We need a low voltage switchgear cabinet with withdrawable units, for hospitals and factories that can't shut down a whole board to change one breaker. It splits a 230/400 V, 50 Hz supply into six metered feeders, two of 250 A and four of 400 A, never more than 1600 A together. A fitter must be able to swap a feeder while the other five stay live, using only the door key and what's kept in the cabinet, and pushing no harder than 150 N. Nobody may be able to plug or unplug one under load. I also want a position where the controls can be tried with the power off.

It joins our existing row. The frames are 1000 mm wide, 800 deep and 2200 high, stand 10 apart, and bolt down with M12 into floor channels 24 mm in from front and back. Two 80 x 10 copper bars per phase (2000 A) run through every section, 2040 up and 205, 315 and 425 back. The neutral, also two bars, is 145 up and 650 back; the single earth bar is 170 up and 720 back. Bar ends are drilled to DIN 43673, with patterns 1010 apart. One cable per feeder, about 50 mm thick, comes up through the floor. The ceiling is at 2.8 m and the site crane takes 700 kg.

It has to pass IEC 61439, Form 3b: 50 kA for 1 s with a 105 kA peak, 12 kV impulse, and an internal arc of 50 kA for 0.3 s without hurting whoever stands in front. IP40 when shut, finger-safe with a bay empty, -5 to +40 °C, no fans. We'll build 600 a year, and factory cost should stay under €15,000 with the breakers in.

The designer's answer:

## What the row and the feeders fix

- The feeders add up to 2 x 250 + 4 x 400 = 2100 A, but the brief caps them at 1600 A. That sizes everything between the main bars and the drawers.
- The main bars carry 2000 / (2 x 800 mm²) = 1.25 A/mm².
- With phases 110 mm apart, the peak pushes them apart with 2 x 10⁻⁷ x 105 000² / 0.11 = 20 kN per metre.
- The main bars take the top of the frame, neutral and earth the bottom. Between them 1600 mm is left for drawers: two of 200 and four of 300.

## Where drawers, bars and cables go

| Question | Chosen | Alternative, and why it loses |
|---|---|---|
| Cables | Beside the drawers, behind their own front door | Behind the drawers: the vertical bars' housing ends 595 back, so 205 mm would remain, reached only from the rear |
| Feed to the drawers | Three vertical bars, 120 x 6 | Separate conductors to each drawer: 18 runs to insulate and brace |
| Vertical bar width | 120: 1600 / 720 = 2.2 A/mm² | 80 x 6: 3.3 A/mm², and half as much heat again |
| Moving a drawer | 250 A by hand, 400 A by screw | All by hand: the large one drags with about 220 N. All by screw: two more sets of screw, nut and bearing for drawers that don't need them |
| Frame | Folded galvanised sections, screwed | Welded: it would need finishing after welding, against the cost aim |

## Contacts a hand can part

At both ends of each pole, a pair of silvered copper jaws sits on a 5 mm link. They grip a 6 mm blade: the vertical bar on the supply side, a fixed stab on the outgoing side. The spring sits 43 mm from the jaw's heel and the contact crown 69 mm, so a 150 N spring gives 150 x 43 / 69 = 93 N at the crown. With greased friction of 0.2, six pairs drag with 6 x 2 x 93 x 0.2 = 223 N. That is over the limit, so the 400 A drawers get a Tr12 x 3 screw: 55 mm in 18 turns. The 250 A drawers have 50 N springs and drag with about 75 N. One jaw serves both.

The crank is kept behind the cable door, and a jar of contact grease below it. A slip coupling is bonded to the crank, so the screw can't be forced.

At test the drawer stands 37 mm out. The jaws overlap the bars by 21 mm when connected, and the latch has 1 mm of play each way in its test slot, so 37 - 21 - 1 = 15 mm of air remains, before the tolerances of folds and bars. The clearance for 12 kV is 14 mm; a stop at 35 mm, with the 2 mm of play of the other slots, would leave only 12. The control plug is still made there; at 55 mm the drawer is isolated. A bronze fork meets the upright earth bar 40 mm before the end of travel, well ahead of the jaws.

## One handle that locks the drawer

Closing the breaker turns an eccentric, which drives a flat bolt 10 mm down. Its tip ends 5 mm below the shelf's top. The shelf has bolt slots only at connected and test. While the latch is lifted, its arm stands under the bolt's wing, so the breaker can't close between positions. A cross pin on the shaft passes the door's keyhole plate only with the breaker off.

## An empty bay beside live bars

The mouths to the bars are 31 x 45 mm, large enough for a finger. A sprung shutter therefore covers the supply and outgoing mouths. Two wedges on the entering drawer raise it by 46 mm. Steel partitions separate bars, drawers and cable space. Each feeder's lugs lie in a closed three-cell box.

## Holding the bars in a fault

Three clamp sets hold the main bars, at 21, 500 and 800 mm from the left. The middle one carries half of each neighbouring span: 20 x 0.39 m = 8 kN per phase. Four moulded pegs of 9.8 mm share it at a mean 27 MPa in shear; whether SMC pegs bear that, with 0.2 mm of play to load them unevenly, needs a load test. Over the longest span the bars bend to (20 x 479² / 12) / (2 x 80 x 10² / 6) = 143 MPa; the pull between a phase's own two bars comes on top and must still be worked out. Eleven supports and a foot brace the vertical bars.

Each main bar's left end is set forward by its own thickness, so the pairs interleave with those of the next section.

## Warm air and arc gas leave by the roof

Air enters through plinth and vent door, passes the drawers and leaves through a hood. Stainless mesh with 0.9 mm openings backs the 3.5 mm slots. A separate relief flap lies behind the hood. It is hinged on its front edge: hinged at the rear, it would turn the gas towards the operator.

## What each family is made of

| Pieces | Material | Process, and what it asks of the shape |
|---|---|---|
| Posts, rails, trays, shelves | Galvanised steel | Mostly punched, then folded; nearly all holes made flat |
| Doors, header, plinths | DC01, powder coated | Punched or laser-cut, folded to pans with relieved corners |
| Hinge yokes, bolts, latches | S355 | Laser-cut; flat wherever possible |
| Main bars, vertical bars | Copper, tinned or nickelled | Drawn bar, bent and drilled in jigs |
| Drawer links, stabs | Copper, epoxy coated; tin on the bare contact ends isn't in the model yet | Laser-cut; level changes are cut in the flat |
| Jaws, 43,200 a year | Copper, silvered | Progressive die; pegs half-sheared from the strip |
| Bar blocks, supports, stab combs | SMC | Pressed, with draft and cored walls |
| Vertical bars' foot, 600 a year | GPO-3 laminate | Routed, without a press tool |
| Plugs, shutters, panels | Glass-filled nylon and PBT, PC | Injection moulded, with draft |

Breakers, rotary handles, meters, transformers, lamps, locks, control connectors, terminals, seals, thrust bearings and fasteners are bought.

## Building it from the back forwards

1. Side frames, rails, floor and divider.
2. Partitions, bar duct and busbar floor; the vertical bars are lowered in.
3. Shelves, stabs, shutters.
4. Main bars and clamps, then the top rails over them.
5. Earth, neutral and cable supports.
6. Header, plinths, lower and rear doors, side sheets.
7. Drawers, busbar barrier and door, roof.

## Check against the brief

| Target | Verdict |
|---|---|
| Six metered feeders, 1600 A | Met in layout; plain link runs carry 2.5 and 2.7 A/mm². Heating to be tested |
| Swap one with five live, no outside tools | Met: thumb latch, and the stowed crank for 400 A |
| 150 N by hand | Met only with greased jaws: estimated 110 N to push in, 150 - 110 = 40 N under the limit, but 175 N dry, which misses it; both to be tested. So contact grease is kept below the crank, and the jaws must be greased before a 250 A drawer goes in |
| No plugging under load | Met: bolt 5 mm into the shelf |
| Test position | Control plug made in layout. Clearance not shown: 37 - 21 - 1 = 15 mm is only 1 mm over the 14 mm for 12 kV, and the tolerances must be added up; if they exceed 1 mm, the earth fork must grow and the test slot move out. The earth fork still laps its bar by 40 - 37 - 1 = 2 mm; the control plug's contact there and the impulse withstand are to be tested |
| Fit in the row | Met: 1000 x 800 x 2200 frame, patterns 1010 apart, anchors 24 in |
| 50 mm cables from below | Met: a 64 mm grommet and a 46 to 52 mm clamp in line for each |
| 2.8 m ceiling | Met: 2.42 m at most, as the relief flap swings open |
| 700 kg | Met by estimate, 600 kg; three of the four eyes carry 3 x 240 = 720 kg |
| IEC 61439 with Form 3b, fault current, impulse, arc | Partitions provided; all to be tested |
| IP40, finger-safe empty bay | To be tested |
| -5 to +40 °C, no fans | To be tested with an estimated 1300 W of losses |
| 600 a year | Processes chosen for it; the shop's capacity is still to be checked |
| €15,000 | Not costed; served by the screwed frame, the shared jaw and the hand-moved small drawers |

Trade-offs, and what stays open:

- The bar openings in the sides rely on a neighbouring section for IP40, so the end of a row needs a cover. None is in the model yet; the buyer must say whether this section will stand there.
- In a fault the vertical bars bend the weak way between supports up to 162.5 mm apart: (20 x 162.5² / 12) / (120 x 6² / 6) = 61 MPa at 105 kA. With every second support left out, spans of up to 325 mm would bring four times that, 245 MPa, and little reserve in drawn copper. The bars still come first in the short-circuit test, and the heat run must show that the duct draws enough air past eleven supports.
- Jaws and screws depend on grease. Dry, a 250 A drawer is 25 N over the limit: it needs softer springs or a screw, unless the buyer agrees to greasing at every swap, which is still to be asked.
- The contact forces are estimates until a heat run and a short-circuit test.
- Drawers are packed tightly and are serviced on a bench.

design.py (build123d, millimetres) builds the pieces and their assembly, and ends with product, the parts list, where each made piece names the folder of its shop programs. Its other words: bodies: what moves as one, the first standing still; joins: how the copies of a body hold; joints: a tree, each at 0 in the pose drawn; stops: copies that meet at the end of a range; loops: pins that close a linkage; couples: gears, screws, belts and cables; followers: pushed along until they touch; springs: their two ends; order: each copy with the way it comes from, and how far; show: about six seconds of the product at work; stands: false if it is held, hung or bolted down; mounted: what a wall, door or bench holds; yearly: how many are made in a year; spec: the ratings, loads, sizes and flows of such a product; tools: tool points with their payload; harnesses: wires and cables with their ends, holds and runs, cut to length. Part 1 of 6:

FILE: design.py
"""Low voltage withdrawable feeder cabinet: 400 V, 2000 A main bars, two 250 A and four 400 A drawers."""
from collections import defaultdict
from math import atan2, copysign, cos, degrees, radians, sin, sqrt, tan
from types import SimpleNamespace

from build123d import *


# Datums. Frame, skin and bars: the frame's lower front left corner. Bay and drawer sheets: the same corner, level with
# the top of their shelf. Small pieces stand about their own axis or seat.

# ---- Body and sheet
W, D, H = 1000, 800, 2200
T, THIN, THICK = 2, 1.5, 4  # frame, doors and trays; panels; corner brackets. Inside radii are one thickness
POST_BEND, SHEET_BEND = 2.5, 2  # but larger on the long folds of the corner posts and side sheets
PAN_GAP, RELIEF = 0.4, 5  # between two flanges at a door's corner; beside a fold that stops short
BEAD_W, BEAD_H, BEAD_R = 10, 4, 4  # the flat top of a stiffening bead
TAP_COLLAR, BUSH_COLLAR = 1.3, 4  # heights of drawn collars
PILOT, CLEAR = 4.4, 6  # holes for the 5.5 thread-forming screw
SMALL_PILOT, SMALL_CLEAR = 3.3, 4.5  # holes for the 4.2 one
M8_CLEAR, M10_CLEAR, M12_CLEAR = 9, 11, 13.5
CORNER_THREAD, PLINTH_THREAD = 8, 6
DRAFT, ROOT = 1, 0.8  # of mouldings: draft, and the radius of inside corners
PEG, PEG_PLAY, STAKE = 3, 0.2, (2.5, 1.2)  # moulded pegs locate what is bonded to sheet, or are staked to a head so much wider and so high

# ---- Frame: C-sections with holes at 25
WEB, FLANGE, WING = 50, 40, 72
GRID, GRID_LINE, WING_LINE = 25, 30, 62
CORNER_CUT = 54  # step and wing of a post stop short of its ends
POST_SCREWS = (25, 75)
SIDE_RAIL_SCREW, WIDTH_RAIL_SCREWS = 75, (55, 80)
RAIL_END = 47
ANCHORS, ANCHOR_ACCESS = [(135, 24), (W - 135, 24)], 28  # M12 bolts into the floor channel, and the way in for their socket
SECTION_GAP, JOINT_SEAL = 10, (6, 4.5)  # two sections stand so far apart, for their screw heads; the seal between them lies so far in
EYE_X, CORNER_SCREWS, CORNER_ARM, CORNER_LEG = 70, (22, 110), 128, 92
WAIST = 1900
MID_Y, MID_RECESS, MID_WING, MID_LINE, MID_TAB = 460, 20, 47, 37, 10
STUB_Y, TAB_SCREW = 510, 20
DIVIDER_X = 590
DIVIDER_TAB, DIVIDER_SCREW = 38, 29  # the screw stands clear of the web, for the driver
REAR_RAILS = (500, 1500)
LANE_X, LANE_PITCH, CABLE_D = 911, 75, 50  # each feeder's cable rises straight through its own grommet and clamps
LANES = [92.5 + k * LANE_PITCH for k in range(6)]  # from the lowest feeder to the highest
CABLE_RAILS, RAIL_SLOT, RAIL_DROP = {262.5: LANES, 962.5: LANES[3:]}, (5, 14), 35
BAY_SCREW_Y = (WING_LINE, MID_Y - MID_LINE)

# ---- Skin
FACE, DOOR_DEPTH, DOOR_GAP, DOOR_EDGE = -25, 20, 8, 4
PLINTH_Z, HEADER_Z = (6, 106), (2132, H)
VENT_DOOR = (DOOR_EDGE, 618, 112, 306)
CABLE_DOOR = (628, W - DOOR_EDGE, 112, 1906)
BUSBAR_DOOR = (DOOR_EDGE, W - DOOR_EDGE, 1914, 2126)
REAR_LEAF, REAR_TOP_DOOR = (19, 495, 112, 1926), (19, W - 19, 1934, 2126)  # as seen from behind
VENT_SLOT, VENT_PITCH, VENT_ROWS = (3.5, 26), 8, 42
PLINTH_VENT, DOOR_VENT, REAR_VENT, REAR_VENT_Z, HOOD_SLOT, HOOD_VENT_Z = 730, 430, 320, 95, 26, 22
MESH_T, MESH_LAP = 0.5, 8  # wire mesh behind the slots, for IP40
PLINTH_SCREWS = [(50, 56), (W - 50, 56)]
HEADER_NOTCH, HEADER_NOTCH_X = (26, 17), 125
SEAL, SEAL_SQUEEZE, SILL = (7, 13), 1.5, 18  # a door seal's section, and the lip of plinth and header that it lands on
SEAL_TAIL, FELT_T, FELT_LAP = 2, 4, (4, 1.5, 2.5)  # a front seal's flat tail; a latch felt laps its hole beside, below and above
MULLION, MULLION_Z = (40, 16), (PLINTH_Z[1] + 4, REAR_TOP_DOOR[2])  # closes the gap between the rear doors
STIFFENER, STIFFENER_FOOT, STIFFENER_INSET, STIFFENER_Z = (34, 16, 1500), 16, 95, 1020  # hat section behind each tall door
PLATE_T, PLATE_RIVET = 1, 3
HEADER_STUDS = [(x, H - WEB / 2) for x in (WIDTH_RAIL_SCREWS[1], W - WIDTH_RAIL_SCREWS[1])]
RATING_PLATE, RATING_AT, RATING_RIVETS = (200, 120), (W / 2, 2020), (188, 108)
TAG, TAG_AT, TAG_RIVETS = (220, 34), (W / 2, 2166), 190
CABLE_DOOR_NOTCHES = [(1858, 30), (1767, 18), (1580, 30), (1545, 18), (1048, 30), (1015, 18), (510, 30), (477, 18)]
SHEET_SCREWS, SHEET_SCREW_OFF, TONGUES = (300, 800, 1350, 1840), 14, (400, 1100, 1800)
NEUTRAL_WINDOW = 230
HOOD, HOOD_TOP, EAVES = (105, W - 105, 85, 455), 2255, 15
HOOD_FOOT, FLAP_HINGE, FLAP_KNUCKLE, FLAP_HINGES = 18, (60, 36), 3, (200, W / 2, W - 200)
FLAP_AXIS = (HOOD[3] + HOOD_FOOT + FLAP_KNUCKLE, H + 2 * THIN + FLAP_KNUCKLE)
GRILLE_SLOT, RELIEF_SLOT, GRILLE_WEB = (8, 100), (10, 80), 6  # the roof is slotted under hood and flap, too finely for a finger
LID_SCREWS = [(x, y) for x in (HOOD[0] + 15, W / 2, HOOD[1] - 15) for y in (HOOD[2] + 15, HOOD[3] - 15)]
ROOF_SCREWS = [(W / 2, GRID_LINE), (GRID_LINE, D / 2), (W - GRID_LINE, D / 2)]  # the eye bolts hold its corners, and the busbar wall its back
FLOOR_SCREWS = [(W / 2, GRID_LINE), (GRID_LINE, 300), (W - GRID_LINE, 300)]  # the earth feet hold its rear edge
FLOOR_RAIL_END, FLOOR_RAIL_SCREWS = 860, [(100, MID_Y), (820, MID_Y)]
FLOOR_BEAD, FLOOR_BEADS = 220, [(x, y) for x in (140, 280, 420, 560) for y in (235, 615)] + [(740, 190), (850, 190)]
GROMMET, GROMMETS = 64, [(LANE_X, y) for y in LANES]

# ---- Hinges and locks
PIVOT, HINGE_PIN, HINGE_EAR, HINGE_SPAN, HINGE_NOTCH = (12, -15), 5, 7.2, 100, 5  # concealed hinges
HINGE_SCREW, YOKE_PLAY = 37.5, 0.5  # the yoke has room for the scatter of two folds and its paint
PIN_PLAY, PIN_HEAD, PIN_ENTRY = 0.1, (7, 1.5), 5.5  # a hinge pin's play and head, and its hole in a flange
PIN_LENGTHS = {"Short hinge pin": 120, "Hinge pin": 180, "Tall hinge pin": 255}
VENT_HINGE, BUSBAR_HINGE, CABLE_HINGES = 200, 2025, (325, 1700)
YOKE_T, YOKE_BEND, YOKE_X, YOKE_DEPTH = 3, 6, 64, 19
YOKE_EARTH = (YOKE_X, FACE + T + YOKE_DEPTH / 2)
STRAP_RISE, REAR_STUD, LEAF_BOND, TOP_BOND = 62.5, (60, -87.5), 1012.5, 2012.5  # ends of the doors' earth straps
KNUCKLE, KNUCKLE_R, KNUCKLE_SEAT, LEAF_SCREW, LEAF_HALF = (10, -24), 8, 4, 10, 23  # outside hinges
LEAF_HINGES, TOP_HINGES, LEAF_LIFT = (200, 900, 1625, 1875), (1975, 2075), 11
LOCK_D, LOCK_FLATS, CAM_Y, CAM_SLOT = 22, 20, 8, (5, 56)
CAM_RAMP = (6, 2.5)  # run and rise of the ramps that draw a door on its seal
VENT_LOCK, BUSBAR_LOCK, CABLE_LOCKS = (578, 209), (965, 2025), [(662, 255), (662, 1765)]
REAR_TOP_LOCK, LEAF_LOCKS = (38, BUSBAR_LOCK[1]), [(460, z + WEB + 16) for z in REAR_RAILS]
FRONT_SWING, REAR_SWING, FLAP_SWING = 105, 180, 101
STAY_T, STAY_W, STAY_PIN, STAY_PLAY, STAY_SPARE = 3, 17, 8, 0.3, 5  # the hinges have five degrees to spare when a stay stops the door
STAY_PIVOT, STAY_POST, STAY_LUG = (142, -9.5), (225, GRID_LINE), (60, 15)  # a stay's screws on door and frame, and the door's lug
SILL_LUG, SILL_LUG_Z = (120, 42), 130  # the plinth carries the stays of the two doors above it

# ---- Bars
BAR_W, BAR_T, BAR_BEND, BAR_EDGE, SLEEVE = 80, 10, 15, 1, 1
BAR_X, JOGGLE_X, SLEEVE_X = (-160, 920 + SECTION_GAP), (-74, -48), (-42, 830 + SECTION_GAP)
JOINT = 40  # bar end 80: four holes of 13.5 on a square, 20 and 60 from the end
NUT_PLATE, BAR_BOLT = (64, 10), 12  # takes the four bolts of a joint that is reached from one side
PHASE_Y, PHASE_Z = (425, 315, 205), 2040  # L1, L2, L3
CLAMP_X, CLAMP_BOLTS, CLAMP_W, BLOCK_SEAT = (21, 500, 800), (165, 260, 370, 465), 34, 24
CLAMP_HALF, CLAMP_STRAP = BAR_W / 2 + SLEEVE + BLOCK_SEAT, 18
BLOCK_PEG, BLOCK_PEG_OFF = 10, 11  # four pegs a phase bear its 8 kN of fault force at each clamp
NEUTRAL_Y, NEUTRAL_Z, NEUTRAL_CLAMP_X, NEUTRAL_CLAMP, NEUTRAL_BOLT, NEUTRAL_FOOT_SCREW = 650, 145, (56, 500, 800), (28, 110, 62), 42, 68
EARTH_Y, EARTH_Z, EARTH_FEET = 720, 170, (187.5, 437.5)
PE_X, PE_Y, PE_W, PE_FOOT, PE_TAB, PE_PLAY = 388, 405.5, 45, 229, 30, 0.6  # the drawers' upright earth bar
DROP_X, DROP_PITCH, DROP_Y, DROP_T, DROP_Z, DROP_BEND = 220, 110, (455, 575), 6, (304, 1950), 9  # vertical bars
LINK_OFF, PAD_Y = 45, DROP_Y[1] - JOINT
DUCT_HALF, DUCT_BACK, DUCT_SCREWS = 160, 595, (350, 1100, 1890)
SUPPORT_T, SUPPORT_PILOT, SUPPORT_Z = 12, 14, (365, 515, 665, 815, 965, 1115, 1265, 1415, 1565, 1727.5, 1890)  # the highest braces the pads and links too
SUPPORT_SCREW, SUPPORT_TONGUE = DROP_PITCH / 2, (20, 3, 5)
SUPPORT_PLAN = (THIN + 1 - DUCT_HALF, DUCT_HALF - THIN - 1, DROP_Y[0] - 12, DUCT_BACK - THIN, 5)
FOOT_SLOT, FOOT_SLOTS = (10, 96), [(s * u, sum(DROP_Y) / 2) for s in (-1, 1) for u in (35, 55, 75)]
NEUTRAL_RISER_X, EARTH_RISER_X, RISER_TOP, RISER_SCREWS = 680, 760, 1850, (626, 814)
EARTH_BOLT, EARTH_BOLT_Z = 6, 475  # the control wiring's own earth terminal
TROUGH_Y, BUS_WALL_Y, BEAM_SCREW_Y = (42, 610), 680, (GRID_LINE, 624)
GUARD_X, GUARD_SLOT, DROP_CLEAR = FLANGE + 1, (5, 24), (30, 18)  # ends of the busbar chamber's guards, their air slots, and the floor's clearance round the vertical bars
BUS_FLOOR_SCREW = (W / 2, D - GRID_LINE)  # the screws of the clamp beams and of the door's stay hold its front
BUS_WALL_SCREWS = [(x, BUS_WALL_Y + 13) for x in (200, W - 200)]
FLAP, FLAP_LIP = (FLANGE, W - FLANGE, FLAP_AXIS[0] + FLAP_KNUCKLE, BUS_WALL_Y + 5), 10  # the arc relief flap
BARRIER, BARRIER_SCREW, BARRIER_GAP = (85, 2110), 2037.5, 7  # back and top of the barrier behind the busbar door; the door's stay runs in the gap under it
TERMINAL_Y, TRUNK_Y, TERMINAL_Z, TERMINAL_SCREWS, STRIP_Z = 290, 170, (340, 1885), (450, 1140, 1850), 80
SUPPLY_HOLE, SUPPLY_AT, SUPPLY_FUSE_Z = 12, (618, 385), 1866  # way of the control supply through the busbar floor

# ---- Bays
BAY_X, BAY_Z, BACK_Y = (FLANGE + THIN, DIVIDER_X - THIN), (275, WAIST - 2), 436
BAY_MID = sum(BAY_X) / 2
SHELF_SCREW, WALL_TOP_SCREW, PARTITION_SCREWS = -22.5, 1887.5, (287.5, 1162.5, 1887.5)
SHELF_BEAD, SHELF_BEADS = 240, [(x, 290) for x in (130, 242, 298, 480)]
GLIDE_X, GLIDE_Y, GLIDE, GLIDE_PEG = 82, 22, (48, 28), 5
GUIDE_Y, GUIDE_PLAY, GUIDE_LEAD = (6, 430), 0.4, (16, 4)
GUIDE_STEP, GUIDE_RAMP, WHEEL_LIFT = 152, (14, 20), 1  # behind the step a wheel can lift only so far; length and angle of the ramp that leads it there
AIR_SLOT, INLET_Y, INLET_Z = (60, 5), (105, 233, 350), (48, 108, 12)  # cool air comes from the cable space; first and last row, and their pitch
PLUG_Z, OUT_X, OUT_PITCH, MOUTH = 100, 490, 50, (31, 45)
WALL = 3  # flanges of the insulating mouldings
PANEL_SCREWS = [(-135, -84), (135, -84), (55, 76)]
BAR_PANEL, HOOK_WINDOW, HOOK_INSET, HOOK_Z = (-154, 154, -94, 84), (3.3, 12), 8, (-30, 16)
SHUTTER_T, SHUTTER_NOSE, BLOCK_HIGH, PLUG_HIGH = 2.5, 1.5, 64, 68
SHUTTER_HALF, SHUTTER_LIFT, SHUTTER_LEG, SHUTTER_FOOT, SPRING_SEAT = 24, 46, 135, -80, 5
BLOCK_SCREW, BLOCK_DEEP, BLOCK_NECK = 80, 46, 14
PANEL_HOOKS, BLOCK_HOOK = [(-SHUTTER_LEG, HOOK_Z[1]), (-SHUTTER_LEG, HOOK_Z[0]), (SHUTTER_LEG, HOOK_Z[0])], (64, HOOK_Z[1])
SHUTTER_END, SHUTTER_TAIL, SHUTTER_RIB = OUT_X - DROP_X + BLOCK_HOOK[0] + HOOK_INSET + 2.5, (7.5, 16), (2.5, 4, 12)  # a rib's width, height and level
SHUTTER_ARCH, SHUTTER_ARCHES = (10, 6), (SHUTTER_LEG + 12, OUT_X - DROP_X - BLOCK_SCREW)  # over the panel's hook and the outgoing block's screw
STAB_W, STAB_TIP, STAB_Y, STAB_END, STAB_HOLES = 30, 459, 566, 700, (15, 45)  # the load jaws meet the tips 4 after the line jaws have opened
STAB_PLAY, STAB_SHOULDER, STAB_JOG = 0.4, (20, 505), (536, 550)  # a side, over an epoxy coat of 0.25
COMB_T, COMB_BACK, COMB_HALF, COMB_X, COMB_WALL, COMB_SCREWS = 4, 589, 78, (628, 792), 7, (-22.5, 27.5)
COMB_TONGUE, PORT_D, PORT_Y = (40, 6), 27, 548  # a port passes a core of 240 mm2
NUT_CHANNEL, NUT_STOP, WASHER_CHANNEL = 16.5, 9.5, (24, 3)  # for an M10 nut on its DIN 6796 washer; the stop stands so far past the inner hole
CONTROL_Z, CONTROL_PLUG, CONTROL_SOCKET, CONTROL_FLANGE, SNAP_PLAY = 38, (76, 20), (80, 22), (92, 28), 0.4
CONTROL_NOSE, CONTROL_LEAD, CONTROL_FLOAT = (72, 14), 2, 1.2  # plug and socket each have this lead-in, and this play in their windows
SWITCH_AT, SWITCH_BODY, SWITCH_DEPTH, SWITCH_STROKE = (366, 135), (20, 18), 28, (-2, 2)
PLUNGER_D, PLUNGER_COLLAR, PLUNGER_BEVEL, SWITCH_BOSS, SWITCH_GUIDE = 12, (14, 2), 30, (16, 9), 6
COVER_Y, COVER_WALL, COVER_PLAY = (528, 556), 2.5, 0.5  # inside of its front, and its rim
COVER_ARM, COVER_BARB = 30, (4, 0.6)  # width of a snap arm; a barb's length and bite
TEST, ISOLATED, TEST_PLAY = 37, 55, 2  # drawer positions, out from connected; the latch's slot at test is only so much longer than its tooth

# ---- Drawers
DRAWER_DOOR_X = (DOOR_EDGE, 596)
SHAFT_X, SHAFT, HANDLE_BASE, HANDLE_SCREWS = 237, 8, 76, [(-29, -29), (29, 29)]
GRIP_X, GRIP_Z, GRIP_PITCH, GRIP_LENGTH = (110, 490), 22, 120, 150
GRIP_ENDS, GRIP_CROWN, GRIP_BOW = 14, 29, (20, 9)  # the bow's underside off the door, and its section
PANEL_AT, PANEL_SIZE, PANEL_BOSSES = (440, 102), (170, 124, 10), [(-76, -53), (76, 53)]
LAMP_U, LAMP_V, LEGEND, LEGEND_DROP, METER_U = -44, 25, (26, 11), 24, 28
LABEL_X, LABEL_DROP, LABEL, LABEL_PEGS = 71, 36, (82, 28), 70
DRAWER_LOCK_X = 560
ESCUTCHEON_X, ESCUTCHEON, ESCUTCHEON_PEGS = 284, (120, 22), 104
PANE_LAP, CRANK_SLIT = 6, (22, 0.6)
RACK_X, RACK_Z, RACK_D, RACK_PITCH, RACK_ROOT = 270, 40, 12, 3, 8.5  # Tr12 x 3
RACK_BAR, RACK_JOURNAL, RACK_RELIEF, CRANK_SQUARE = 15, 11.95, 6, (9, 18, 4.5)  # the square's size, length and run-out
CRANK_D, CRANK_SHAFT, CRANK_THROW, CRANK_GRIP, CRANK_BEND, CRANK_CHAMFER = 14, 60, 80, 100, 21, 0.5
SLIP_NOSE, SLIP_BODY = 48, (26, 40)  # the slip coupling on the crank
CRANK_SOCKET, CRANK_PILOT = (CRANK_SQUARE[0] + 0.1, 13, 1), (9, 19)  # the socket's size, depth and corners; its drilled hole
CRANK_AT, CRANK_HOLDER, CRANK_TANG = (22, 105, 1105), (36, 44), (8, 12)  # off the partition, back and up; width and height of holder and tang
BUSH_BORE, BUSH_D, BUSH_FLANGE, STEADY_D = 12, 14, 1, RACK_BAR + 0.4
CLIP_GROOVE, CLIP_FLOAT, THRUST_BEARING = (12, 1.35), 1, (28, 9)  # DIN 6799 12, and ball thrust bearing 51102
NUT_Y, NUT_SIZE, NUT_THREAD, NUT_SCREW, NUT_SCREWS, NUT_SCREW_DEPTH = 335, (20, 60, 52), 18, 5, (7, 53), 11
TRAY_X, TRAY_Z, TRAY_BACK, TRAY_REAR_TOP = (56, 574), 6, 375, 150
DECK = TRAY_Z + T
WHEEL_D, WHEEL_Y, WHEEL_CROWN, WHEEL_PLAY = 32, 345, 6.4, 0.2
STUD_JOURNAL, STUD_HEAD, STUD_UPSET = (8, 10), (12, 1.8), (8.4, 1.5)  # diameters and lengths
WHEEL_Z = THIN + WHEEL_D / 2
TRAVEL, BRIDGE, BRIDGE_X = 230, (24, 8, 4), 93  # until two bridges under the tray meet the glides
BRACKET_X, BRACKET_FOOT, BRACKET_Y, BRACKET_SCREWS = 200, 92, 64, [(215, 105), (250, 85)]
RACK_SHOULDER = BRACKET_Y + T + BUSH_COLLAR + BUSH_FLANGE + 0.1
RACK_THREAD = (NUT_Y - 4, NUT_Y + ISOLATED + 5)
CRADLE_SCREW, BREAKER_THREAD, SMALL_THREAD, WHEEL_TAIL = (45, 22), 5, 4, 6
ECCENTRIC_D, THROW, BOLT_W, BOLT_T, BOLT_GUIDE = 32, 5, 16, 3, 45
RESET, RESET_LIFT = 15, 1.2  # the handle turns so far past off to reset a tripped breaker, and the lock bolt has this room to rise with it
BLOCKER_Y, BLOCKER_R, BOLT_WING = (65, 80), 92, 114.5  # the latch lever's upright arm, and the underside of the raised bolt's wing
CROSS_PIN, CROSS_PIN_Y, SHAFT_END = 30, -28, -41
FLAG_PIVOT, FLAG_HUB, FEELER, RAMP_W, RAMP_PEGS = (110, 22), 7, 35, 4, (40, 76)
LATCH_T, LATCH_PIVOT, LATCH_TOOTH, LATCH_SPRING_Y, LATCH_SWING = 3, (40, 24), 135, 8, 5
TOOTH_W, TOOTH_TIP, TOOTH_RAKE, SHELF_PLAY = 10, -6.5, 16, 4  # the shelf's slots are this much larger than tooth and bolt
SHOULDER, PIVOT_HOLE = 3.4, 6.2  # length of a shoulder screw's journal, and the hole that turns on it
LINK_T, LINK_BEND, CROSS_Y, LINK_SHOULDER, TONGUE = 5, 7.5, 297, 30, (26, 40)  # the tongue's width, and its reach past the jaws' pegs
JAW_Y, JAW_T, JAW_W, JAW_HEEL, JAW_WAIST, JAW_PEG, JAW_STOP = 411, 3, 28, -13, 5, (6, 1.2), 1.8
JAW_JOGGLE, CLIP_Y, CLIP_W = (13, 21), 30, 22
EARTH_SPRING_T, EARTH_SPRING_W, EARTH_FORK, EARTH_SLIT, EARTH_WIPER = 1.5, 50, (10, 22, 48, 54.5), 7, 45  # the fork's half width, knee, crown and tip
SHIELD_T, SHIELD_REACH, SHIELD_ROOM, SHIELD_CATCH = 2, 18, 8, (14, 24, 10)  # a catch's place off the breaker's end and face, and its width
SHUTTER_COIL, LATCH_COIL, LATCH_SEAT = (7.5, 0.6, 28, 100), (8, 0.8, 6, 20), 22  # outside, wire, coils and free length
IN_SCREW, OUT_SCREW, SHROUD, SHROUD_FLOOR = 138, 73, 100, (20, JAW_Y + JAW_HEEL - TRAY_BACK - 0.1)
WEDGE_T, WEDGE_RUN, WEDGE_FOOT, WEDGE_LEAD, WEDGE_RIB = 5.5, 94, -PLUG_HIGH / 2, 6, (20, 5)  # the shutter's wedges rise at 29 degrees
CT_Y = (316, 353, 316)
WIRE_MOUTH, METER_WAYS, AUX_WAYS, LAMP_WAYS, CONTROL_WAYS = (3.6, 6), (7, 6.5), (5, 6), (2, 8), (8, 8)  # size of a mouth; counts and pitches
STRIP_WAYS, FUSE_WAYS, CONTROL_ROW, RAIL_MOUTH, TWIN_MOUTH, METER_ROW = (10, 6.2), (4, 17.7), 4.5, 20, 9, 24
EARTH_SPRING_AT, FUSE_AT, FUSE_RAIL, FUSE_SECTION = (PE_X, 37), (105, 95), 80, ((40, 42), (22.5, 58))
TIE_X, TIE_Y, PLUG_TIE, WALL_TIES = (125, 235, 350, 470), 165, (505, 250), [(60, 44), (250, 135)]
DOOR_TIES, DOOR_LOOM, TIE_RAIL_LIFT = (115, 245, 370), 60, 6.5
TRAY_EARTH, TRAY_LIP, TRAY_FLANGE_Z, MEMBER_Y = (130, 88), (12, -3), 40, (18, 54)

SHORT = SimpleNamespace(
    name="Short", amps=250, pitch=200, wall=180, shaft_z=100, hinge=132, yoke="Medium hinge yoke", pin="Hinge pin", rail="Tie rail",
    locks=(100,), lever=70, tail=25, window=(136, 151, 48, 72), flag_x=151.5,
    cheek=302, latch_x=198.3, nose=6, button=(12.5, 26), button_at=(FACE + 1, 28), latch_hole=(-7, 10.5, 15, 35, 6),
    case=(165, 105, 68), base_y=215, pad=24, poles=35, stud_x=72, stud=8, link_w=20, run_x=110, clip="Short jaw spring", clip_t=0.6, mounts=[(-53, -17.5), (53, 17.5)])
TALL = SimpleNamespace(
    name="Tall", amps=400, pitch=300, wall=280, shaft_z=140, hinge=180, yoke="Tall hinge yoke", pin="Tall hinge pin", rail="Tall tie rail",
    locks=(100, 225), lever=95, tail=30, window=(285, 321, 55, 77), flag_x=304.5,
    cheek=319, latch_x=320.7, nose=4, button=(9, 12), button_at=(FACE - 4, 42.5), latch_hole=(-5.5, 10.5, RACK_Z - 8, RACK_Z + 8, 3),
    case=(255, 140, 100), base_y=250, pad=26, poles=45, stud_x=112, stud=10, link_w=30, run_x=78, clip="Jaw spring", clip_t=0.8, mounts=[(u, v) for u in (-85, 85) for v in (-22.5, 22.5)])
OPERATOR_Y = 100  # front of the breaker's rotary operator
RACK_CLIP_Y = TALL.base_y - THRUST_BEARING[1] - CLIP_FLOAT - CLIP_GROOVE[1]
# From the top: shelf level, size, and whether the breaker is closed
BAYS = [(1710, SHORT, True), (1510, SHORT, True), (1210, TALL, False), (910, TALL, False), (610, TALL, True), (310, TALL, True)]

# ---- Bought parts
SPANNER = {6: (10, 4, 5.2), 8: (13, 5.3, 6.8), 10: (16, 6.4, 8.4), 12: (18, 7.5, 10.8), 22: (27, 0, 5)}  # across flats, head, nut
WASHER = {6: (14, 1.5), 8: (18, 2), 10: (23, 2.5), 12: (29, 3)}  # DIN 6796
DIN_HIGH = 7.5  # EN 60715
BREAKER_SEAT, OPERATOR_SHARE, AUX_Y = 30, 0.55, OPERATOR_Y + 25
INSULATOR = EARTH_Y - NEUTRAL_Y - BAR_T

CUT, KEEP = Mode.SUBTRACT, Mode.INTERSECT
BOTH = (-1, 1)


# ---------------------------------------------------------------- Sketches
def outline(*corners):
    """A face through corners (u, v) or (u, v, radius)."""
    points, ends, edges = [Vector(c[:2]) for c in corners], [], []
    for k, corner in enumerate(corners):
        here, r = points[k], corner[2] if len(corner) > 2 else 0
        back, on = (points[k - 1] - here).normalized(), (points[(k + 1) % len(points)] - here).normalized()
        half = radians(back.get_angle(on)) / 2
        ends.append((here + back * r / tan(half), here + on * r / tan(half)))
        if r:
            edges.append(Edge.make_three_point_arc(ends[k][0], here + (back + on).normalized() * (r / sin(half) - r), ends[k][1]))
    edges += [Edge.make_line(a[1], b[0]) for a, b in zip(ends, ends[1:] + ends[:1]) if (a[1] - b[0]).length > 1e-5]
    face = Face(Wire.combine(edges, tol=1e-4)[0])
    return face if face.normal_at().Z > 0 else -face


def folded(path, t, side=1, r=None):
    """The section of a strip of thickness t bent along a path; the metal lies to its left (1), its right (-1) or astride it (0)."""
    points, r = [Vector(p) for p in path], r or t
    ways = [(b - a).normalized() for a, b in zip(points, points[1:])]
    left, right = [], []
    for point, before, after in zip(points, ways[:1] + ways, ways + ways[-1:]):
        mitre, turn = Vector(0, 0, 1).cross(before + after) / (1 + before.dot(after)), round(before.cross(after).Z, 6)
        for edge, sign in ((left, 1), (right, -1)):
            at = point + mitre * t * (side + sign) / 2
            edge.append((at.X, at.Y, 0 if not turn else r if turn * sign > 0 else r + t))
    return outline(*right, *left[::-1])


def rect(u0, u1, v0, v1, r=0):
    return outline((u0, v0, r), (u1, v0, r), (u1, v1, r), (u0, v1, r))


def rects(w, h, points=((0, 0),), r=0):
    face = rect(-w / 2, w / 2, -h / 2, h / 2, r)
    return [Pos(u, v) * face for u, v in points]


def discs(d, points=((0, 0),)):
    return [Pos(u, v) * Face(Wire.make_circle(d / 2)) for u, v in points]


def hexagon(flats):
    return outline(*[(flats / sqrt(3) * cos(radians(a)), flats / sqrt(3) * sin(radians(a))) for a in range(0, 360, 60)])


def on_x(x, *faces):
    """Faces drawn in (y, z), on the plane at x, facing +x."""
    return Sketch([Plane.YZ.offset(x) * f for f in faces])


def on_y(y, *faces):
    """Faces drawn in (x, z), on the plane at y, facing +y."""
    return Sketch([Plane((0, y, 0), (1, 0, 0), (0, 1, 0)) * upward(f.mirror(Plane.XZ)) for f in faces])


def on_z(z, *faces):
    """Faces drawn in (x, y), on the plane at z, facing +z."""
    return Sketch([Plane.XY.offset(z) * f for f in faces])


def upward(face):
    return face if face.normal_at().Z > 0 else -face


def row(first, last, pitch):
    return [first + k * pitch for k in range(int((last - first) / pitch + 1e-6) + 1)]


def spread(middle, length, pitch):
    """As many places as fit in a length, evenly about its middle."""
    half = length // pitch * pitch / 2
    return row(middle - half, middle + half, pitch)


def grid(low, high):
    """The heights of the frame's holes between two levels."""
    return [z for z in row(GRID / 2, H, GRID) if low < z < high]


def square(u, v, pitch=JOINT):
    return [(u + a * pitch / 2, v + b * pitch / 2) for a in BOTH for b in BOTH]


def pair(u, v, half):
    return [(u - half, v), (u + half, v)]


def middle_of(sizes):
    return sum(sizes[:2]) / 2, sum(sizes[2:]) / 2


def channel(low, flange=FLANGE):
    return folded([(flange, low + WEB), (0, low + WEB), (0, low), (flange, low)], T)


def pan(u0, u1, v0, v1, depth, t, plane):
    """A sheet on a plane with its four edges folded back from it, and relieved corners."""
    w, h, bend = (u1 - u0) / 2, (v1 - v0) / 2, 2 * t
    with BuildPart() as sheet:
        extrude(on_y(bend - h, folded([(w, -depth), (w, 0), (-w, 0), (-w, -depth)], t)), 2 * (h - bend))
        extrude(on_x(bend - w, folded([(h, -depth), (h, 0), (-h, 0), (-h, -depth)], t)), 2 * (w - bend))
        extrude(on_z(-depth, *rects(t, 2 * h, pair(0, 0, w - t / 2)), *rects(2 * (w - t - PAN_GAP), t, [(0, s * (h - t / 2)) for s in BOTH])), depth - bend)
    return plane * Pos(u0 + w, v0 + h) * sheet.part


def front_pan(sizes, depth=DOOR_DEPTH):
    return pan(*sizes, depth, T, Plane.XZ.offset(-FACE))


def lock_holes(points):
    """The usual quarter-turn cut-out: 22.5 across with flats at 20.2."""
    hole = (discs(LOCK_D + 0.5)[0] & rects(LOCK_FLATS + 0.2, 30)[0]).faces()[0]
    return [Pos(u, v) * hole for u, v in points]


def snap_windows(body, points, play=SNAP_PLAY):
    """Cut-outs for a unit that snaps into a sheet."""
    return rects(*(side + play for side in body), points)


def ear_levels(middles, span):
    return [z + s * (span - T) / 2 for z in middles for s in BOTH]


def hinge_notches(middles, span=HINGE_SPAN):
    """Notches in a door's edge, which pass the ears of a concealed hinge."""
    return [rect(FACE + 2 * T + 0.2, 0, z - HINGE_NOTCH / 2, z + HINGE_NOTCH / 2) for z in ear_levels(middles, span)]


def pin_entry(top):
    """The hole in a flange through which a hinge pin is dropped, and which it then fills"""
    return on_z(top, *discs(PIN_ENTRY, [PIVOT]))


def beaded(sheet, z, length, points):
    """A panel whose underside lies at z, with beads along y pressed down into it."""
    feet = rects(BEAD_W + 2 * BEAD_H, length + 2 * BEAD_H, points, BEAD_R + BEAD_H)
    with BuildPart() as panel:
        add(sheet)
        extrude(on_z(z, *feet), -BEAD_H, taper=45)
        extrude(on_z(z + THIN, *feet), -BEAD_H, taper=45, mode=CUT)
    return panel.part


def inside_corners(part, axis, *levels):
    """The edges where walls rise from a moulding's flat faces, at some levels along an axis."""
    floors = [face for level in levels for face in part.faces().filter_by(axis).filter_by_position(axis, level - 0.01, level + 0.01)]
    walls = [(edge, face) for face in part.faces() if face not in floors for edge in face.edges()]
    return [edge for floor in floors for rim in floor.edges() for edge, wall in walls if edge == rim and (wall.center(CenterOf.MASS) - floor.center()).dot(floor.normal_at()) > 0]


def mirrored(part):
    with BuildPart() as other:
        add(part.mirror(Plane.YZ))
    return other.part


# ---------------------------------------------------------------- Frame
def corner_post(lock_z=None):
    with BuildPart() as post:
        extrude(on_z(0, folded([(FLANGE, 0), (0, 0), (0, WEB), (FLANGE - T, WEB), (FLANGE - T, WING)], T, -1, POST_BEND)), H)
        extrude(on_x(0, *[rect(WEB - T - POST_BEND, WING, z, z + CORNER_CUT) for z in (0, H - CORNER_CUT)]), FLANGE, mode=CUT)
        extrude(on_x(0, *discs(M8_CLEAR, [(WEB / 2, z) for z in row(GRID, H, 2 * GRID)])), T, mode=CUT)
        extrude(on_y(0, *discs(PILOT, [(GRID_LINE, z) for z in grid(100, H - 100) if not lock_z or abs(z - lock_z) > GRID])), T, mode=CUT)
        extrude(on_x(FLANGE - T, *discs(PILOT, [(WING_LINE, z) for z in grid(CORNER_CUT, H - CORNER_CUT)])), T, mode=CUT)
        extrude(on_y(WEB - T, *rects(2.2, 31, [(MID_RECESS - THIN / 2, z) for z in TONGUES])), T, mode=CUT)  # for the side sheets' tongues
        if lock_z:
            extrude(on_y(0, rect(22, FLANGE, lock_z - 13, lock_z + 13)), T, mode=CUT)  # lets the top door's lock through
    return post.part


def make_corner_post():
    return corner_post()


def make_front_lock_post():
    return corner_post(H - BUSBAR_LOCK[1])


def make_rear_lock_post():
    return corner_post(REAR_TOP_LOCK[1])


def make_base_bracket():
    """Ties post, side rail and width rail together; a finger over the width rail takes the plinth's screw"""
    reach, (x, z) = PLINTH_SCREWS[0][0] + 12, PLINTH_SCREWS[0]
    with BuildPart() as bracket:
        extrude(on_z(5, folded([(T, CORNER_LEG), (T, T), (CORNER_LEG + 3, T)], THICK)), WEB - 10)
        fillet([edge for axis in (Axis.X, Axis.Y) for edge in bracket.edges().group_by(axis)[-1] if edge.length < 2 * THICK], 4)
        extrude(on_x(T, rect(14, 42, 40, CORNER_LEG - T, 3)), THICK)
        extrude(on_y(T, outline((14, 40), (FLANGE - T, 40), (FLANGE - T, WEB + 0.5), (reach, WEB + 0.5), (reach, z + 12, 3), (14, z + 12, 3))), THICK)
        extrude(on_x(T, *discs(CORNER_THREAD, [(WEB / 2, v) for v in POST_SCREWS] + [(SIDE_RAIL_SCREW, WEB / 2)])), THICK, mode=CUT)
        extrude(on_y(T, *discs(CORNER_THREAD, [(u, WEB / 2) for u in WIDTH_RAIL_SCREWS]), *discs(PLINTH_THREAD, [(x, z)])), THICK, mode=CUT)
    return bracket.part


def make_mirrored_base_bracket():
    return mirrored(make_base_bracket())


def make_lifting_corner():
    """A gusset behind post and width rail: one flange is screwed to the post, the other takes the eye bolt"""
    bend, wide, arm = T + 2 * THICK, WEB - 3 * T, WEB - 3 * T
    with BuildPart() as corner:
        extrude(on_y(T, outline((bend, -bend), (CORNER_ARM, -bend), (CORNER_ARM, -arm, 4), (FLANGE - T, -arm, 4), (FLANGE - T, -CORNER_LEG, 4), (bend, -CORNER_LEG))), THICK)
        extrude(on_x(bend + 1, folded([(wide, -T), (T, -T), (T, -GRID)], THICK)), CORNER_ARM - bend - 1)
        extrude(on_z(-CORNER_LEG, folded([(T, wide), (T, T), (GRID, T)], THICK)), CORNER_LEG - bend - 1)
        fillet(corner.edges().group_by(Axis.Y)[-1].filter_by(lambda edge: edge.length < 2 * THICK), 4)
        extrude(on_x(T, *discs(CORNER_THREAD, [(WEB / 2, -z) for z in POST_SCREWS])), THICK, mode=CUT)
        extrude(on_z(-T, *discs(CORNER_THREAD, [(x, WEB / 2) for x in CORNER_SCREWS]), *discs(M12_CLEAR, [(EYE_X, WEB / 2)])), -THICK, mode=CUT)
        extrude(on_y(T, *discs(M8_CLEAR, [(WIDTH_RAIL_SCREWS[1], -WEB / 2)])), THICK, mode=CUT)
    return corner.part


def make_mirrored_lifting_corner():
    return mirrored(make_lifting_corner())


def anchor_notches(points, way):
    """Round-ended notches over the anchor bolts, open toward an edge."""
    return rects(ANCHOR_ACCESS, 2 * ANCHOR_ACCESS, [(x, y + way * ANCHOR_ACCESS / 2) for x, y in points], ANCHOR_ACCESS / 2)


def make_width_rail():
    with BuildPart() as rail:
        extrude(on_x(FLANGE, channel(0)), W - 2 * FLANGE)
        extrude(on_y(0, *discs(M8_CLEAR, [p for x in WIDTH_RAIL_SCREWS for p in pair(W / 2, WEB / 2, W / 2 - x)])), T, mode=CUT)
        extrude(on_z(WEB, *discs(PILOT, [(x, GRID_LINE) for x in spread(W / 2, 650, GRID)] + [(DIVIDER_X + WEB / 2, DIVIDER_SCREW)]), *anchor_notches(ANCHORS, 1)), -T, mode=CUT)
        extrude(on_z(WEB, *discs(M12_CLEAR, pair(W / 2, WEB / 2, W / 2 - EYE_X)), *discs(M8_CLEAR, pair(W / 2, WEB / 2, W / 2 - CORNER_SCREWS[1]))), -T, mode=CUT)
        extrude(on_z(0, *discs(M12_CLEAR, ANCHORS)), T, mode=CUT)
    return rail.part


def make_floor_rail():
    with BuildPart() as rail:
        extrude(on_x(FLANGE + 1, channel(0)), FLOOR_RAIL_END - FLANGE - 1)
        extrude(on_z(WEB, *discs(PILOT, [(x, GRID_LINE) for x, _ in FLOOR_RAIL_SCREWS] + [(DIVIDER_X + FLANGE - MID_TAB, GRID_LINE)])), -T, mode=CUT)
    return rail.part


def make_base_side_rail():
    with BuildPart() as rail:
        extrude(on_y(RAIL_END, channel(0)), D - 2 * RAIL_END)
        extrude(on_x(0, *discs(M8_CLEAR, pair(D / 2, WEB / 2, D / 2 - SIDE_RAIL_SCREW))), T, mode=CUT)
        extrude(on_z(WEB, *discs(PILOT, [(GRID_LINE, y) for y in spread(D / 2, 600, GRID)] + [(MID_TAB, MID_Y), (MID_TAB, D - MID_Y)])), -T, mode=CUT)
    return rail.part


def make_waist_rail():
    """A lug at each end of its top flange is screwed to the wing of a corner post. Its lower flange is cut back, and lets the bays' warm air up to the hood."""
    start, inner, lug, seat = WEB + T, FLANGE - T, 30, 22
    with BuildPart() as rail:
        extrude(on_y(start, channel(0, inner)), D - 2 * start)
        extrude(on_z(WEB, *rects(6 * T, 2 * (lug + 5), [(inner, y) for y in (start, D - start)])), -T, mode=CUT)
        for y in (start, D - start - lug):
            extrude(on_y(y, folded([(inner / 2, WEB), (inner - T, WEB), (inner - T, WEB + GRID)], T, -1)), lug)
        extrude(on_x(inner, *discs(CLEAR, pair(D / 2, WEB + GRID / 2, D / 2 - WING_LINE))), -T, mode=CUT)
        extrude(on_z(0, *discs(PILOT, [(MID_TAB, MID_Y), (MID_TAB, D - MID_Y)])), T, mode=CUT)
        extrude(on_z(0, rect(6 * T, inner, WING, D - MID_Y - seat), rect(6 * T, inner, D - MID_Y + seat, MID_Y - seat)), T, mode=CUT)
        extrude(on_z(WEB, *discs(PILOT, [(TAB_SCREW, STUB_Y), (TAB_SCREW, D - STUB_Y)]), *discs(M8_CLEAR, [(CLAMP_X[0], y) for y in CLAMP_BOLTS])), -T, mode=CUT)
    return rail.part


def make_left_top_rail():
    with BuildPart() as rail:
        extrude(on_y(RAIL_END, channel(-WEB)), D - 2 * RAIL_END)
        extrude(on_z(0, rect(3 * T, FLANGE - T, 2 * T, D - 2 * T)), -T)
        extrude(on_x(0, rect(0, STUB_Y - WEB / 2, -WEB, -12)), FLANGE, mode=CUT)  # cut back over the main bars
        extrude(on_z(0, *discs(PILOT, [(GRID_LINE, y) for y in spread(D / 2, 600, GRID)]), *discs(M8_CLEAR, [(CORNER_SCREWS[0], y) for y in (WEB / 2, D - WEB / 2)])), -T, mode=CUT)
        extrude(on_z(-WEB, *discs(PILOT, [(TAB_SCREW, STUB_Y)])), T, mode=CUT)
    return rail.part


def make_right_top_rail():
    return mirrored(make_left_top_rail())


def make_cross_rail():
    with BuildPart() as rail:
        extrude(on_x(FLANGE + 6, channel(0)), W - 2 * FLANGE - 12)
        extrude(on_z(2 * T, folded([(FLANGE, WING), (FLANGE, 0), (W - FLANGE, 0), (W - FLANGE, WING)], T)), WEB - 4 * T)
        extrude(on_x(0, *discs(CLEAR, [(WING_LINE, z) for z in grid(0, WEB)])), W, mode=CUT)
        extrude(on_z(WEB, *discs(PILOT, [(x, GRID_LINE) for x in spread(W / 2, 800, GRID)])), -T, mode=CUT)
        extrude(on_z(WEB, *rects(*CAM_SLOT[::-1], pair(W / 2, CAM_Y + CAM_SLOT[0] / 2, W / 2 - LEAF_LOCKS[0][0]))), -T, mode=CUT)
        extrude(on_z(0, *discs(PILOT, [(DIVIDER_X + WEB / 2, DIVIDER_SCREW)])), T, mode=CUT)
        extrude(on_y(0, *discs(PILOT, [(W - x, WEB / 2) for x in (*RISER_SCREWS, W / 2)])), T, mode=CUT)
    return rail.part


def make_mid_post():
    back, half = FLANGE - T, WEB / 2
    with BuildPart() as post:
        extrude(on_z(WEB + 5, folded([(back, -MID_WING), (back, -half), (MID_RECESS, -half), (MID_RECESS, half), (back, half), (back, MID_WING)], T, -1)), WAIST - WEB - 10)
        extrude(on_y(-18, folded([(2, WEB), (MID_RECESS + T, WEB), (MID_RECESS + T, WAIST), (2, WAIST)], T)), 36)
        extrude(on_z(WEB, *discs(CLEAR, [(MID_TAB, 0)])), WAIST, mode=CUT)
        extrude(on_x(back, *discs(PILOT, [p for z in grid(250, WAIST) for p in pair(0, z, MID_LINE)])), T, mode=CUT)
        extrude(on_x(MID_RECESS, *discs(PILOT, [p for z in SHEET_SCREWS for p in pair(0, z, SHEET_SCREW_OFF)])), T, mode=CUT)
    return post.part


def make_stub_post():
    length = H - WAIST - 2 * WEB
    with BuildPart() as post:
        extrude(on_z(5, channel(-WEB / 2, FLANGE - T)), length - 10)
        extrude(on_y(-19, folded([(32, length), (0, length), (0, 0), (32, 0)], T)), 38)
        extrude(on_z(0, *discs(CLEAR, [(TAB_SCREW, 0)])), length, mode=CUT)
    return post.part


def make_divider_post():
    slot_y = CAM_Y + CAM_SLOT[0] / 2
    with BuildPart() as post:
        extrude(on_z(WEB + 5, folded([(0, WING), (0, 0), (WEB, 0), (WEB, FLANGE)], T)), WAIST - WEB - 10)
        extrude(on_x(6, folded([(DIVIDER_TAB, WAIST), (0, WAIST), (0, WEB), (DIVIDER_TAB, WEB)], T)), WEB - 12)
        extrude(on_z(WEB, *discs(CLEAR, [(WEB / 2, DIVIDER_SCREW)])), WAIST, mode=CUT)
        extrude(on_x(0, *discs(PILOT, [(WING_LINE, z) for z in grid(250, WAIST)]), *rects(*CAM_SLOT, [(slot_y, VENT_LOCK[1])])), T, mode=CUT)
        extrude(on_x(WEB, *rects(*CAM_SLOT, [(slot_y, z) for _, z in CABLE_LOCKS])), -T, mode=CUT)
    return post.part


def make_rear_mullion():
    """Both rear doors seal on it; its flanges stand between the cross rails"""
    (wide, deep), (low, high), rails = MULLION, MULLION_Z, (*REAR_RAILS, WAIST)
    section = folded([(-wide / 2, deep - THIN), (-wide / 2, -THIN), (wide / 2, -THIN), (wide / 2, deep - THIN)], THIN)
    with BuildPart() as mullion:
        extrude(on_y(0, rect(3 * THIN - wide / 2, wide / 2 - 3 * THIN, low, high)), -THIN)
        for start, end in zip([PLINTH_Z[1] + SILL] + [z + WEB for z in REAR_RAILS], rails):
            extrude(on_z(start + 4, section), end - start - 8)
        extrude(on_y(0, *discs(CLEAR, [(0, z + WEB / 2) for z in rails])), -THIN, mode=CUT)
    return mullion.part


def make_cable_rail():
    """A Z-section on the wings of two posts; the site's feeder cables are clamped to its slotted face"""
    first, last, face = WING_LINE, MID_Y + MID_LINE, LANE_X + CABLE_D / 2 + T - (W - FLANGE)
    with BuildPart() as rail:
        extrude(on_y(first - 8, folded([(0, 12), (0, -15), (face, -15), (face, -RAIL_DROP - 17)], T, -1)), last - first + 16)
        extrude(on_x(0, *discs(CLEAR, [(first, 0), (last, 0)])), -T, mode=CUT)
        extrude(on_x(face, *rects(*RAIL_SLOT, [(y, -RAIL_DROP) for y in row(LANES[0] - GRID, LANES[-1] + GRID, GRID)])), -T, mode=CUT)
    return rail.part


# ---------------------------------------------------------------- Skin
def side_sheet(post_y, way, low, seat):
    """Its tongues enter the corner post at post_y; the feet of both sheets lap on the recessed middle post, under one row of screws."""
    edge, step, line = post_y + way * T, MID_Y - way * WEB / 2, MID_Y + SHEET_SCREW_OFF
    with BuildPart() as sheet:
        extrude(on_z(low, folded([(MID_RECESS - 4, edge), (0, edge), (0, step + way * THIN), (seat - THIN, step + way * THIN), (seat - THIN, line + way * 8)], THIN, -way, SHEET_BEND)), WAIST - 1 - low)
        extrude(on_x(0, *rects(WEB + 2 * SHEET_BEND, 20, [(MID_Y, WEB), (MID_Y, WAIST)])), MID_RECESS, mode=CUT)
        for z in TONGUES:
            extrude(on_z(z - 15, folded([(MID_RECESS - THIN, edge - way * 11), (MID_RECESS - THIN, edge), (10, edge)], THIN, -way, SHEET_BEND)), 30)
        extrude(on_x(seat, *discs(CLEAR, [(line, z) for z in SHEET_SCREWS])), -THIN, mode=CUT)
    return sheet.part


def make_left_front_sheet():
    return side_sheet(WEB, 1, WEB + 1, MID_RECESS)


def make_left_rear_sheet():
    return side_sheet(D - WEB, -1, NEUTRAL_WINDOW, MID_RECESS - THIN)


def make_right_front_sheet():
    return mirrored(make_left_front_sheet())


def make_right_rear_sheet():
    return mirrored(make_left_rear_sheet())


def earth_foot_screws():
    return [p for x in EARTH_FEET for p in pair(x, D - GRID_LINE, GRID / 2)]


def make_floor_plate():
    with BuildPart() as plate:
        extrude(on_z(0, rect(MID_RECESS + 1, W - MID_RECESS - 1, 15, D - 15)), THIN)
        extrude(on_z(0, *rects(2 * FLANGE + 4, 2 * WING + 4, [(x, y) for x in (0, W) for y in (0, D)]), *rects(2 * FLANGE + 4, 2 * MID_WING + 4, [(0, MID_Y), (W, MID_Y)])), THIN, mode=CUT)
        extrude(on_z(0, rect(DIVIDER_X - 2, DIVIDER_X + WEB + 2, 0, FLANGE), *rects(26, 40, [(DIVIDER_X + FLANGE - 12, MID_Y)])), THIN, mode=CUT)
        extrude(on_z(0, *discs(GROMMET, GROMMETS), *discs(CLEAR, FLOOR_SCREWS + FLOOR_RAIL_SCREWS + earth_foot_screws())), THIN, mode=CUT)
        extrude(on_z(0, *anchor_notches(ANCHORS, -1), *anchor_notches([(x, D - y) for x, y in ANCHORS], 1)), THIN, mode=CUT)
        extrude(on_z(0, *discs(PILOT, [(x, NEUTRAL_Y + s * NEUTRAL_FOOT_SCREW) for x in NEUTRAL_CLAMP_X for s in BOTH])), THIN, mode=CUT)
    return beaded(plate.part, 0, FLOOR_BEAD, FLOOR_BEADS)

def make_roof():
    corners = lambda x: [p for y in (WEB / 2, D - WEB / 2) for p in pair(W / 2, y, W / 2 - x)]
    (x0, x1, y0, y1), (across, along) = HOOD, (side + GRILLE_WEB for side in GRILLE_SLOT)
    relief = [(x, middle_of(FLAP)[1] + s * (RELIEF_SLOT[1] + GRILLE_WEB) / 2) for x in spread(W / 2, FLAP[1] - FLAP[0] - 30, RELIEF_SLOT[0] + GRILLE_WEB) for s in BOTH]
    with BuildPart() as roof:
        extrude(on_z(0, rect(0, W, 0, D, 4)), THIN)
        extrude(on_z(0, *rects(*GRILLE_SLOT, [(x, y) for x in spread(W / 2, x1 - x0 - 30, across) for y in spread((y0 + y1 - 20) / 2, 2 * along, along)], GRILLE_SLOT[0] / 2)), THIN, mode=CUT)
        extrude(on_z(0, *discs(CLEAR, ROOF_SCREWS + BUS_WALL_SCREWS), *discs(M12_CLEAR, corners(EYE_X)), *discs(18, corners(CORNER_SCREWS[0]) + corners(CORNER_SCREWS[1]))), THIN, mode=CUT)
        extrude(on_z(0, *rects(*RELIEF_SLOT, relief, RELIEF_SLOT[0] / 2)), THIN, mode=CUT)
    return roof.part


def make_vent_hood():
    """Lets warm air out through its slots; its two feet are spot-welded to the roof."""
    (x0, x1, y0, y1), low, top, inset = HOOD, H + THIN, HOOD_TOP - THIN, THIN + PAN_GAP
    with BuildPart() as hood:
        add(pan(*HOOD, top - low, THIN, Plane.XY.offset(top)))
        extrude(on_z(low, rect(x0 + inset, x1 - inset, y0, y1)), 2 * THIN, mode=CUT)
        for way, y in zip(BOTH, (y0, y1)):
            extrude(on_x(x0 + inset, folded([(y - way * THIN, low + GRID), (y - way * THIN, low), (y + way * HOOD_FOOT, low)], THIN, way)), x1 - x0 - 2 * inset)
        extrude(on_z(top, rect(x0 + 28, x1 - 28, y0 + 28, y1 - 28, 6), *discs(PILOT, LID_SCREWS)), -THIN, mode=CUT)
        extrude(on_y(y0, *rects(VENT_SLOT[0], HOOD_SLOT, [(x, low + HOOD_VENT_Z) for x in spread(W / 2, x1 - x0 - 40, VENT_PITCH)])), y1 - y0, mode=CUT)
        extrude(on_x(x0, *rects(VENT_SLOT[0], HOOD_SLOT, [(y, low + HOOD_VENT_Z) for y in spread((y0 + y1) / 2, y1 - y0 - 40, VENT_PITCH)])), x1 - x0, mode=CUT)
    return hood.part


def make_relief_flap():
    """An internal arc throws it up against the hood's lid. It is hinged on its front edge, so it opens to the rear and stands between the gas and the operator"""
    x0, x1, y0, y1 = FLAP
    with BuildPart() as flap:
        extrude(on_x(x0, folded([(y0, 0), (y1, 0), (y1, FLAP_LIP)], THIN)), x1 - x0)
        fillet(flap.edges().group_by(Axis.Y)[0].filter_by(Axis.Z), 4)
    return flap.part


def make_hood_lid():
    with BuildPart() as lid:
        add(pan(HOOD[0] - EAVES, HOOD[1] + EAVES, HOOD[2] - EAVES, HOOD[3] + EAVES, 10, THIN, Plane.XY))
        extrude(on_z(0, *discs(CLEAR, LID_SCREWS)), -THIN, mode=CUT)
    return lid.part


def with_sill(strip, z, way, spans):
    """The flange of a plinth or header at z, turned up (1) or down (-1) behind the doors' edges"""
    with BuildPart() as sheet:
        add(strip)
        for left, right in spans:
            extrude(on_z(z, rect(left - RELIEF, right + RELIEF, -RELIEF, 0)), -way * T, mode=CUT)
            extrude(on_x(left, folded([(-3 * T, z), (0, z), (0, z + way * SILL)], T, -way)), right - left)
    return sheet.part


def plinth_strip(edge, *sills):
    with BuildPart() as strip:
        add(with_sill(front_pan((edge, W - edge, *PLINTH_Z), -FACE), PLINTH_Z[1], 1, sills))
        extrude(on_y(FACE, *rects(*VENT_SLOT, [(x, sum(PLINTH_Z) / 2) for x in spread(W / 2, PLINTH_VENT, VENT_PITCH)]), *discs(6.6, PLINTH_SCREWS)), T, mode=CUT)
    return strip.part


def make_plinth_strip():
    posts, (wide, deep) = pair(W / 2, STAY_POST[1], W / 2 - STAY_POST[0]), SILL_LUG
    with BuildPart() as strip:
        add(plinth_strip(DOOR_EDGE, (FLANGE + T, DIVIDER_X - T), (DIVIDER_X + WEB + T, W - FLANGE - T)))
        for x, _ in posts:
            extrude(on_x(x, folded([(0, PLINTH_Z[1] + SILL), (0, SILL_LUG_Z), (deep, SILL_LUG_Z)], T, -1)), wide / 2, both=True)
        extrude(on_z(SILL_LUG_Z, *discs(PILOT, posts)), -T, mode=CUT)
    return strip.part


def make_rear_plinth_strip():
    return plinth_strip(REAR_LEAF[0], (FLANGE + T, W - FLANGE - T))


def rivet_holes(points):
    return discs(PLATE_RIVET + 0.2, points)


def header_strip(edge):
    return with_sill(front_pan((edge, W - edge, *HEADER_Z), -FACE), HEADER_Z[0], -1, [(FLANGE + T, W - FLANGE - T)])


def make_header():
    wide, deep = HEADER_NOTCH
    with BuildPart() as header:
        add(header_strip(DOOR_EDGE))
        extrude(on_y(FACE, *rivet_holes(pair(*TAG_AT, TAG_RIVETS / 2))), T, mode=CUT)
        extrude(on_z(HEADER_Z[0] + T, *rects(wide, 2 * deep, pair(W / 2, 0, W / 2 - HEADER_NOTCH_X))), -3 * T, mode=CUT)
        extrude(pin_entry(H), HEADER_Z[0] - H, mode=CUT)
    return header.part


def make_rear_header():
    return header_strip(REAR_LEAF[0])


def make_name_tag():
    with BuildPart() as tag:
        extrude(on_y(0, *rects(*TAG, r=2)), -PLATE_T)
        extrude(on_y(0, *rivet_holes(pair(0, 0, TAG_RIVETS / 2))), -PLATE_T, mode=CUT)
    return tag.part


def rating_rivets(u=0, v=0):
    return [p for s in BOTH for p in pair(u, v + s * RATING_RIVETS[1] / 2, RATING_RIVETS[0] / 2)]


def make_rating_plate():
    with BuildPart() as plate:
        extrude(on_y(0, *rects(*RATING_PLATE, r=3)), -PLATE_T)
        extrude(on_y(0, *rivet_holes(rating_rivets())), -PLATE_T, mode=CUT)
    return plate.part
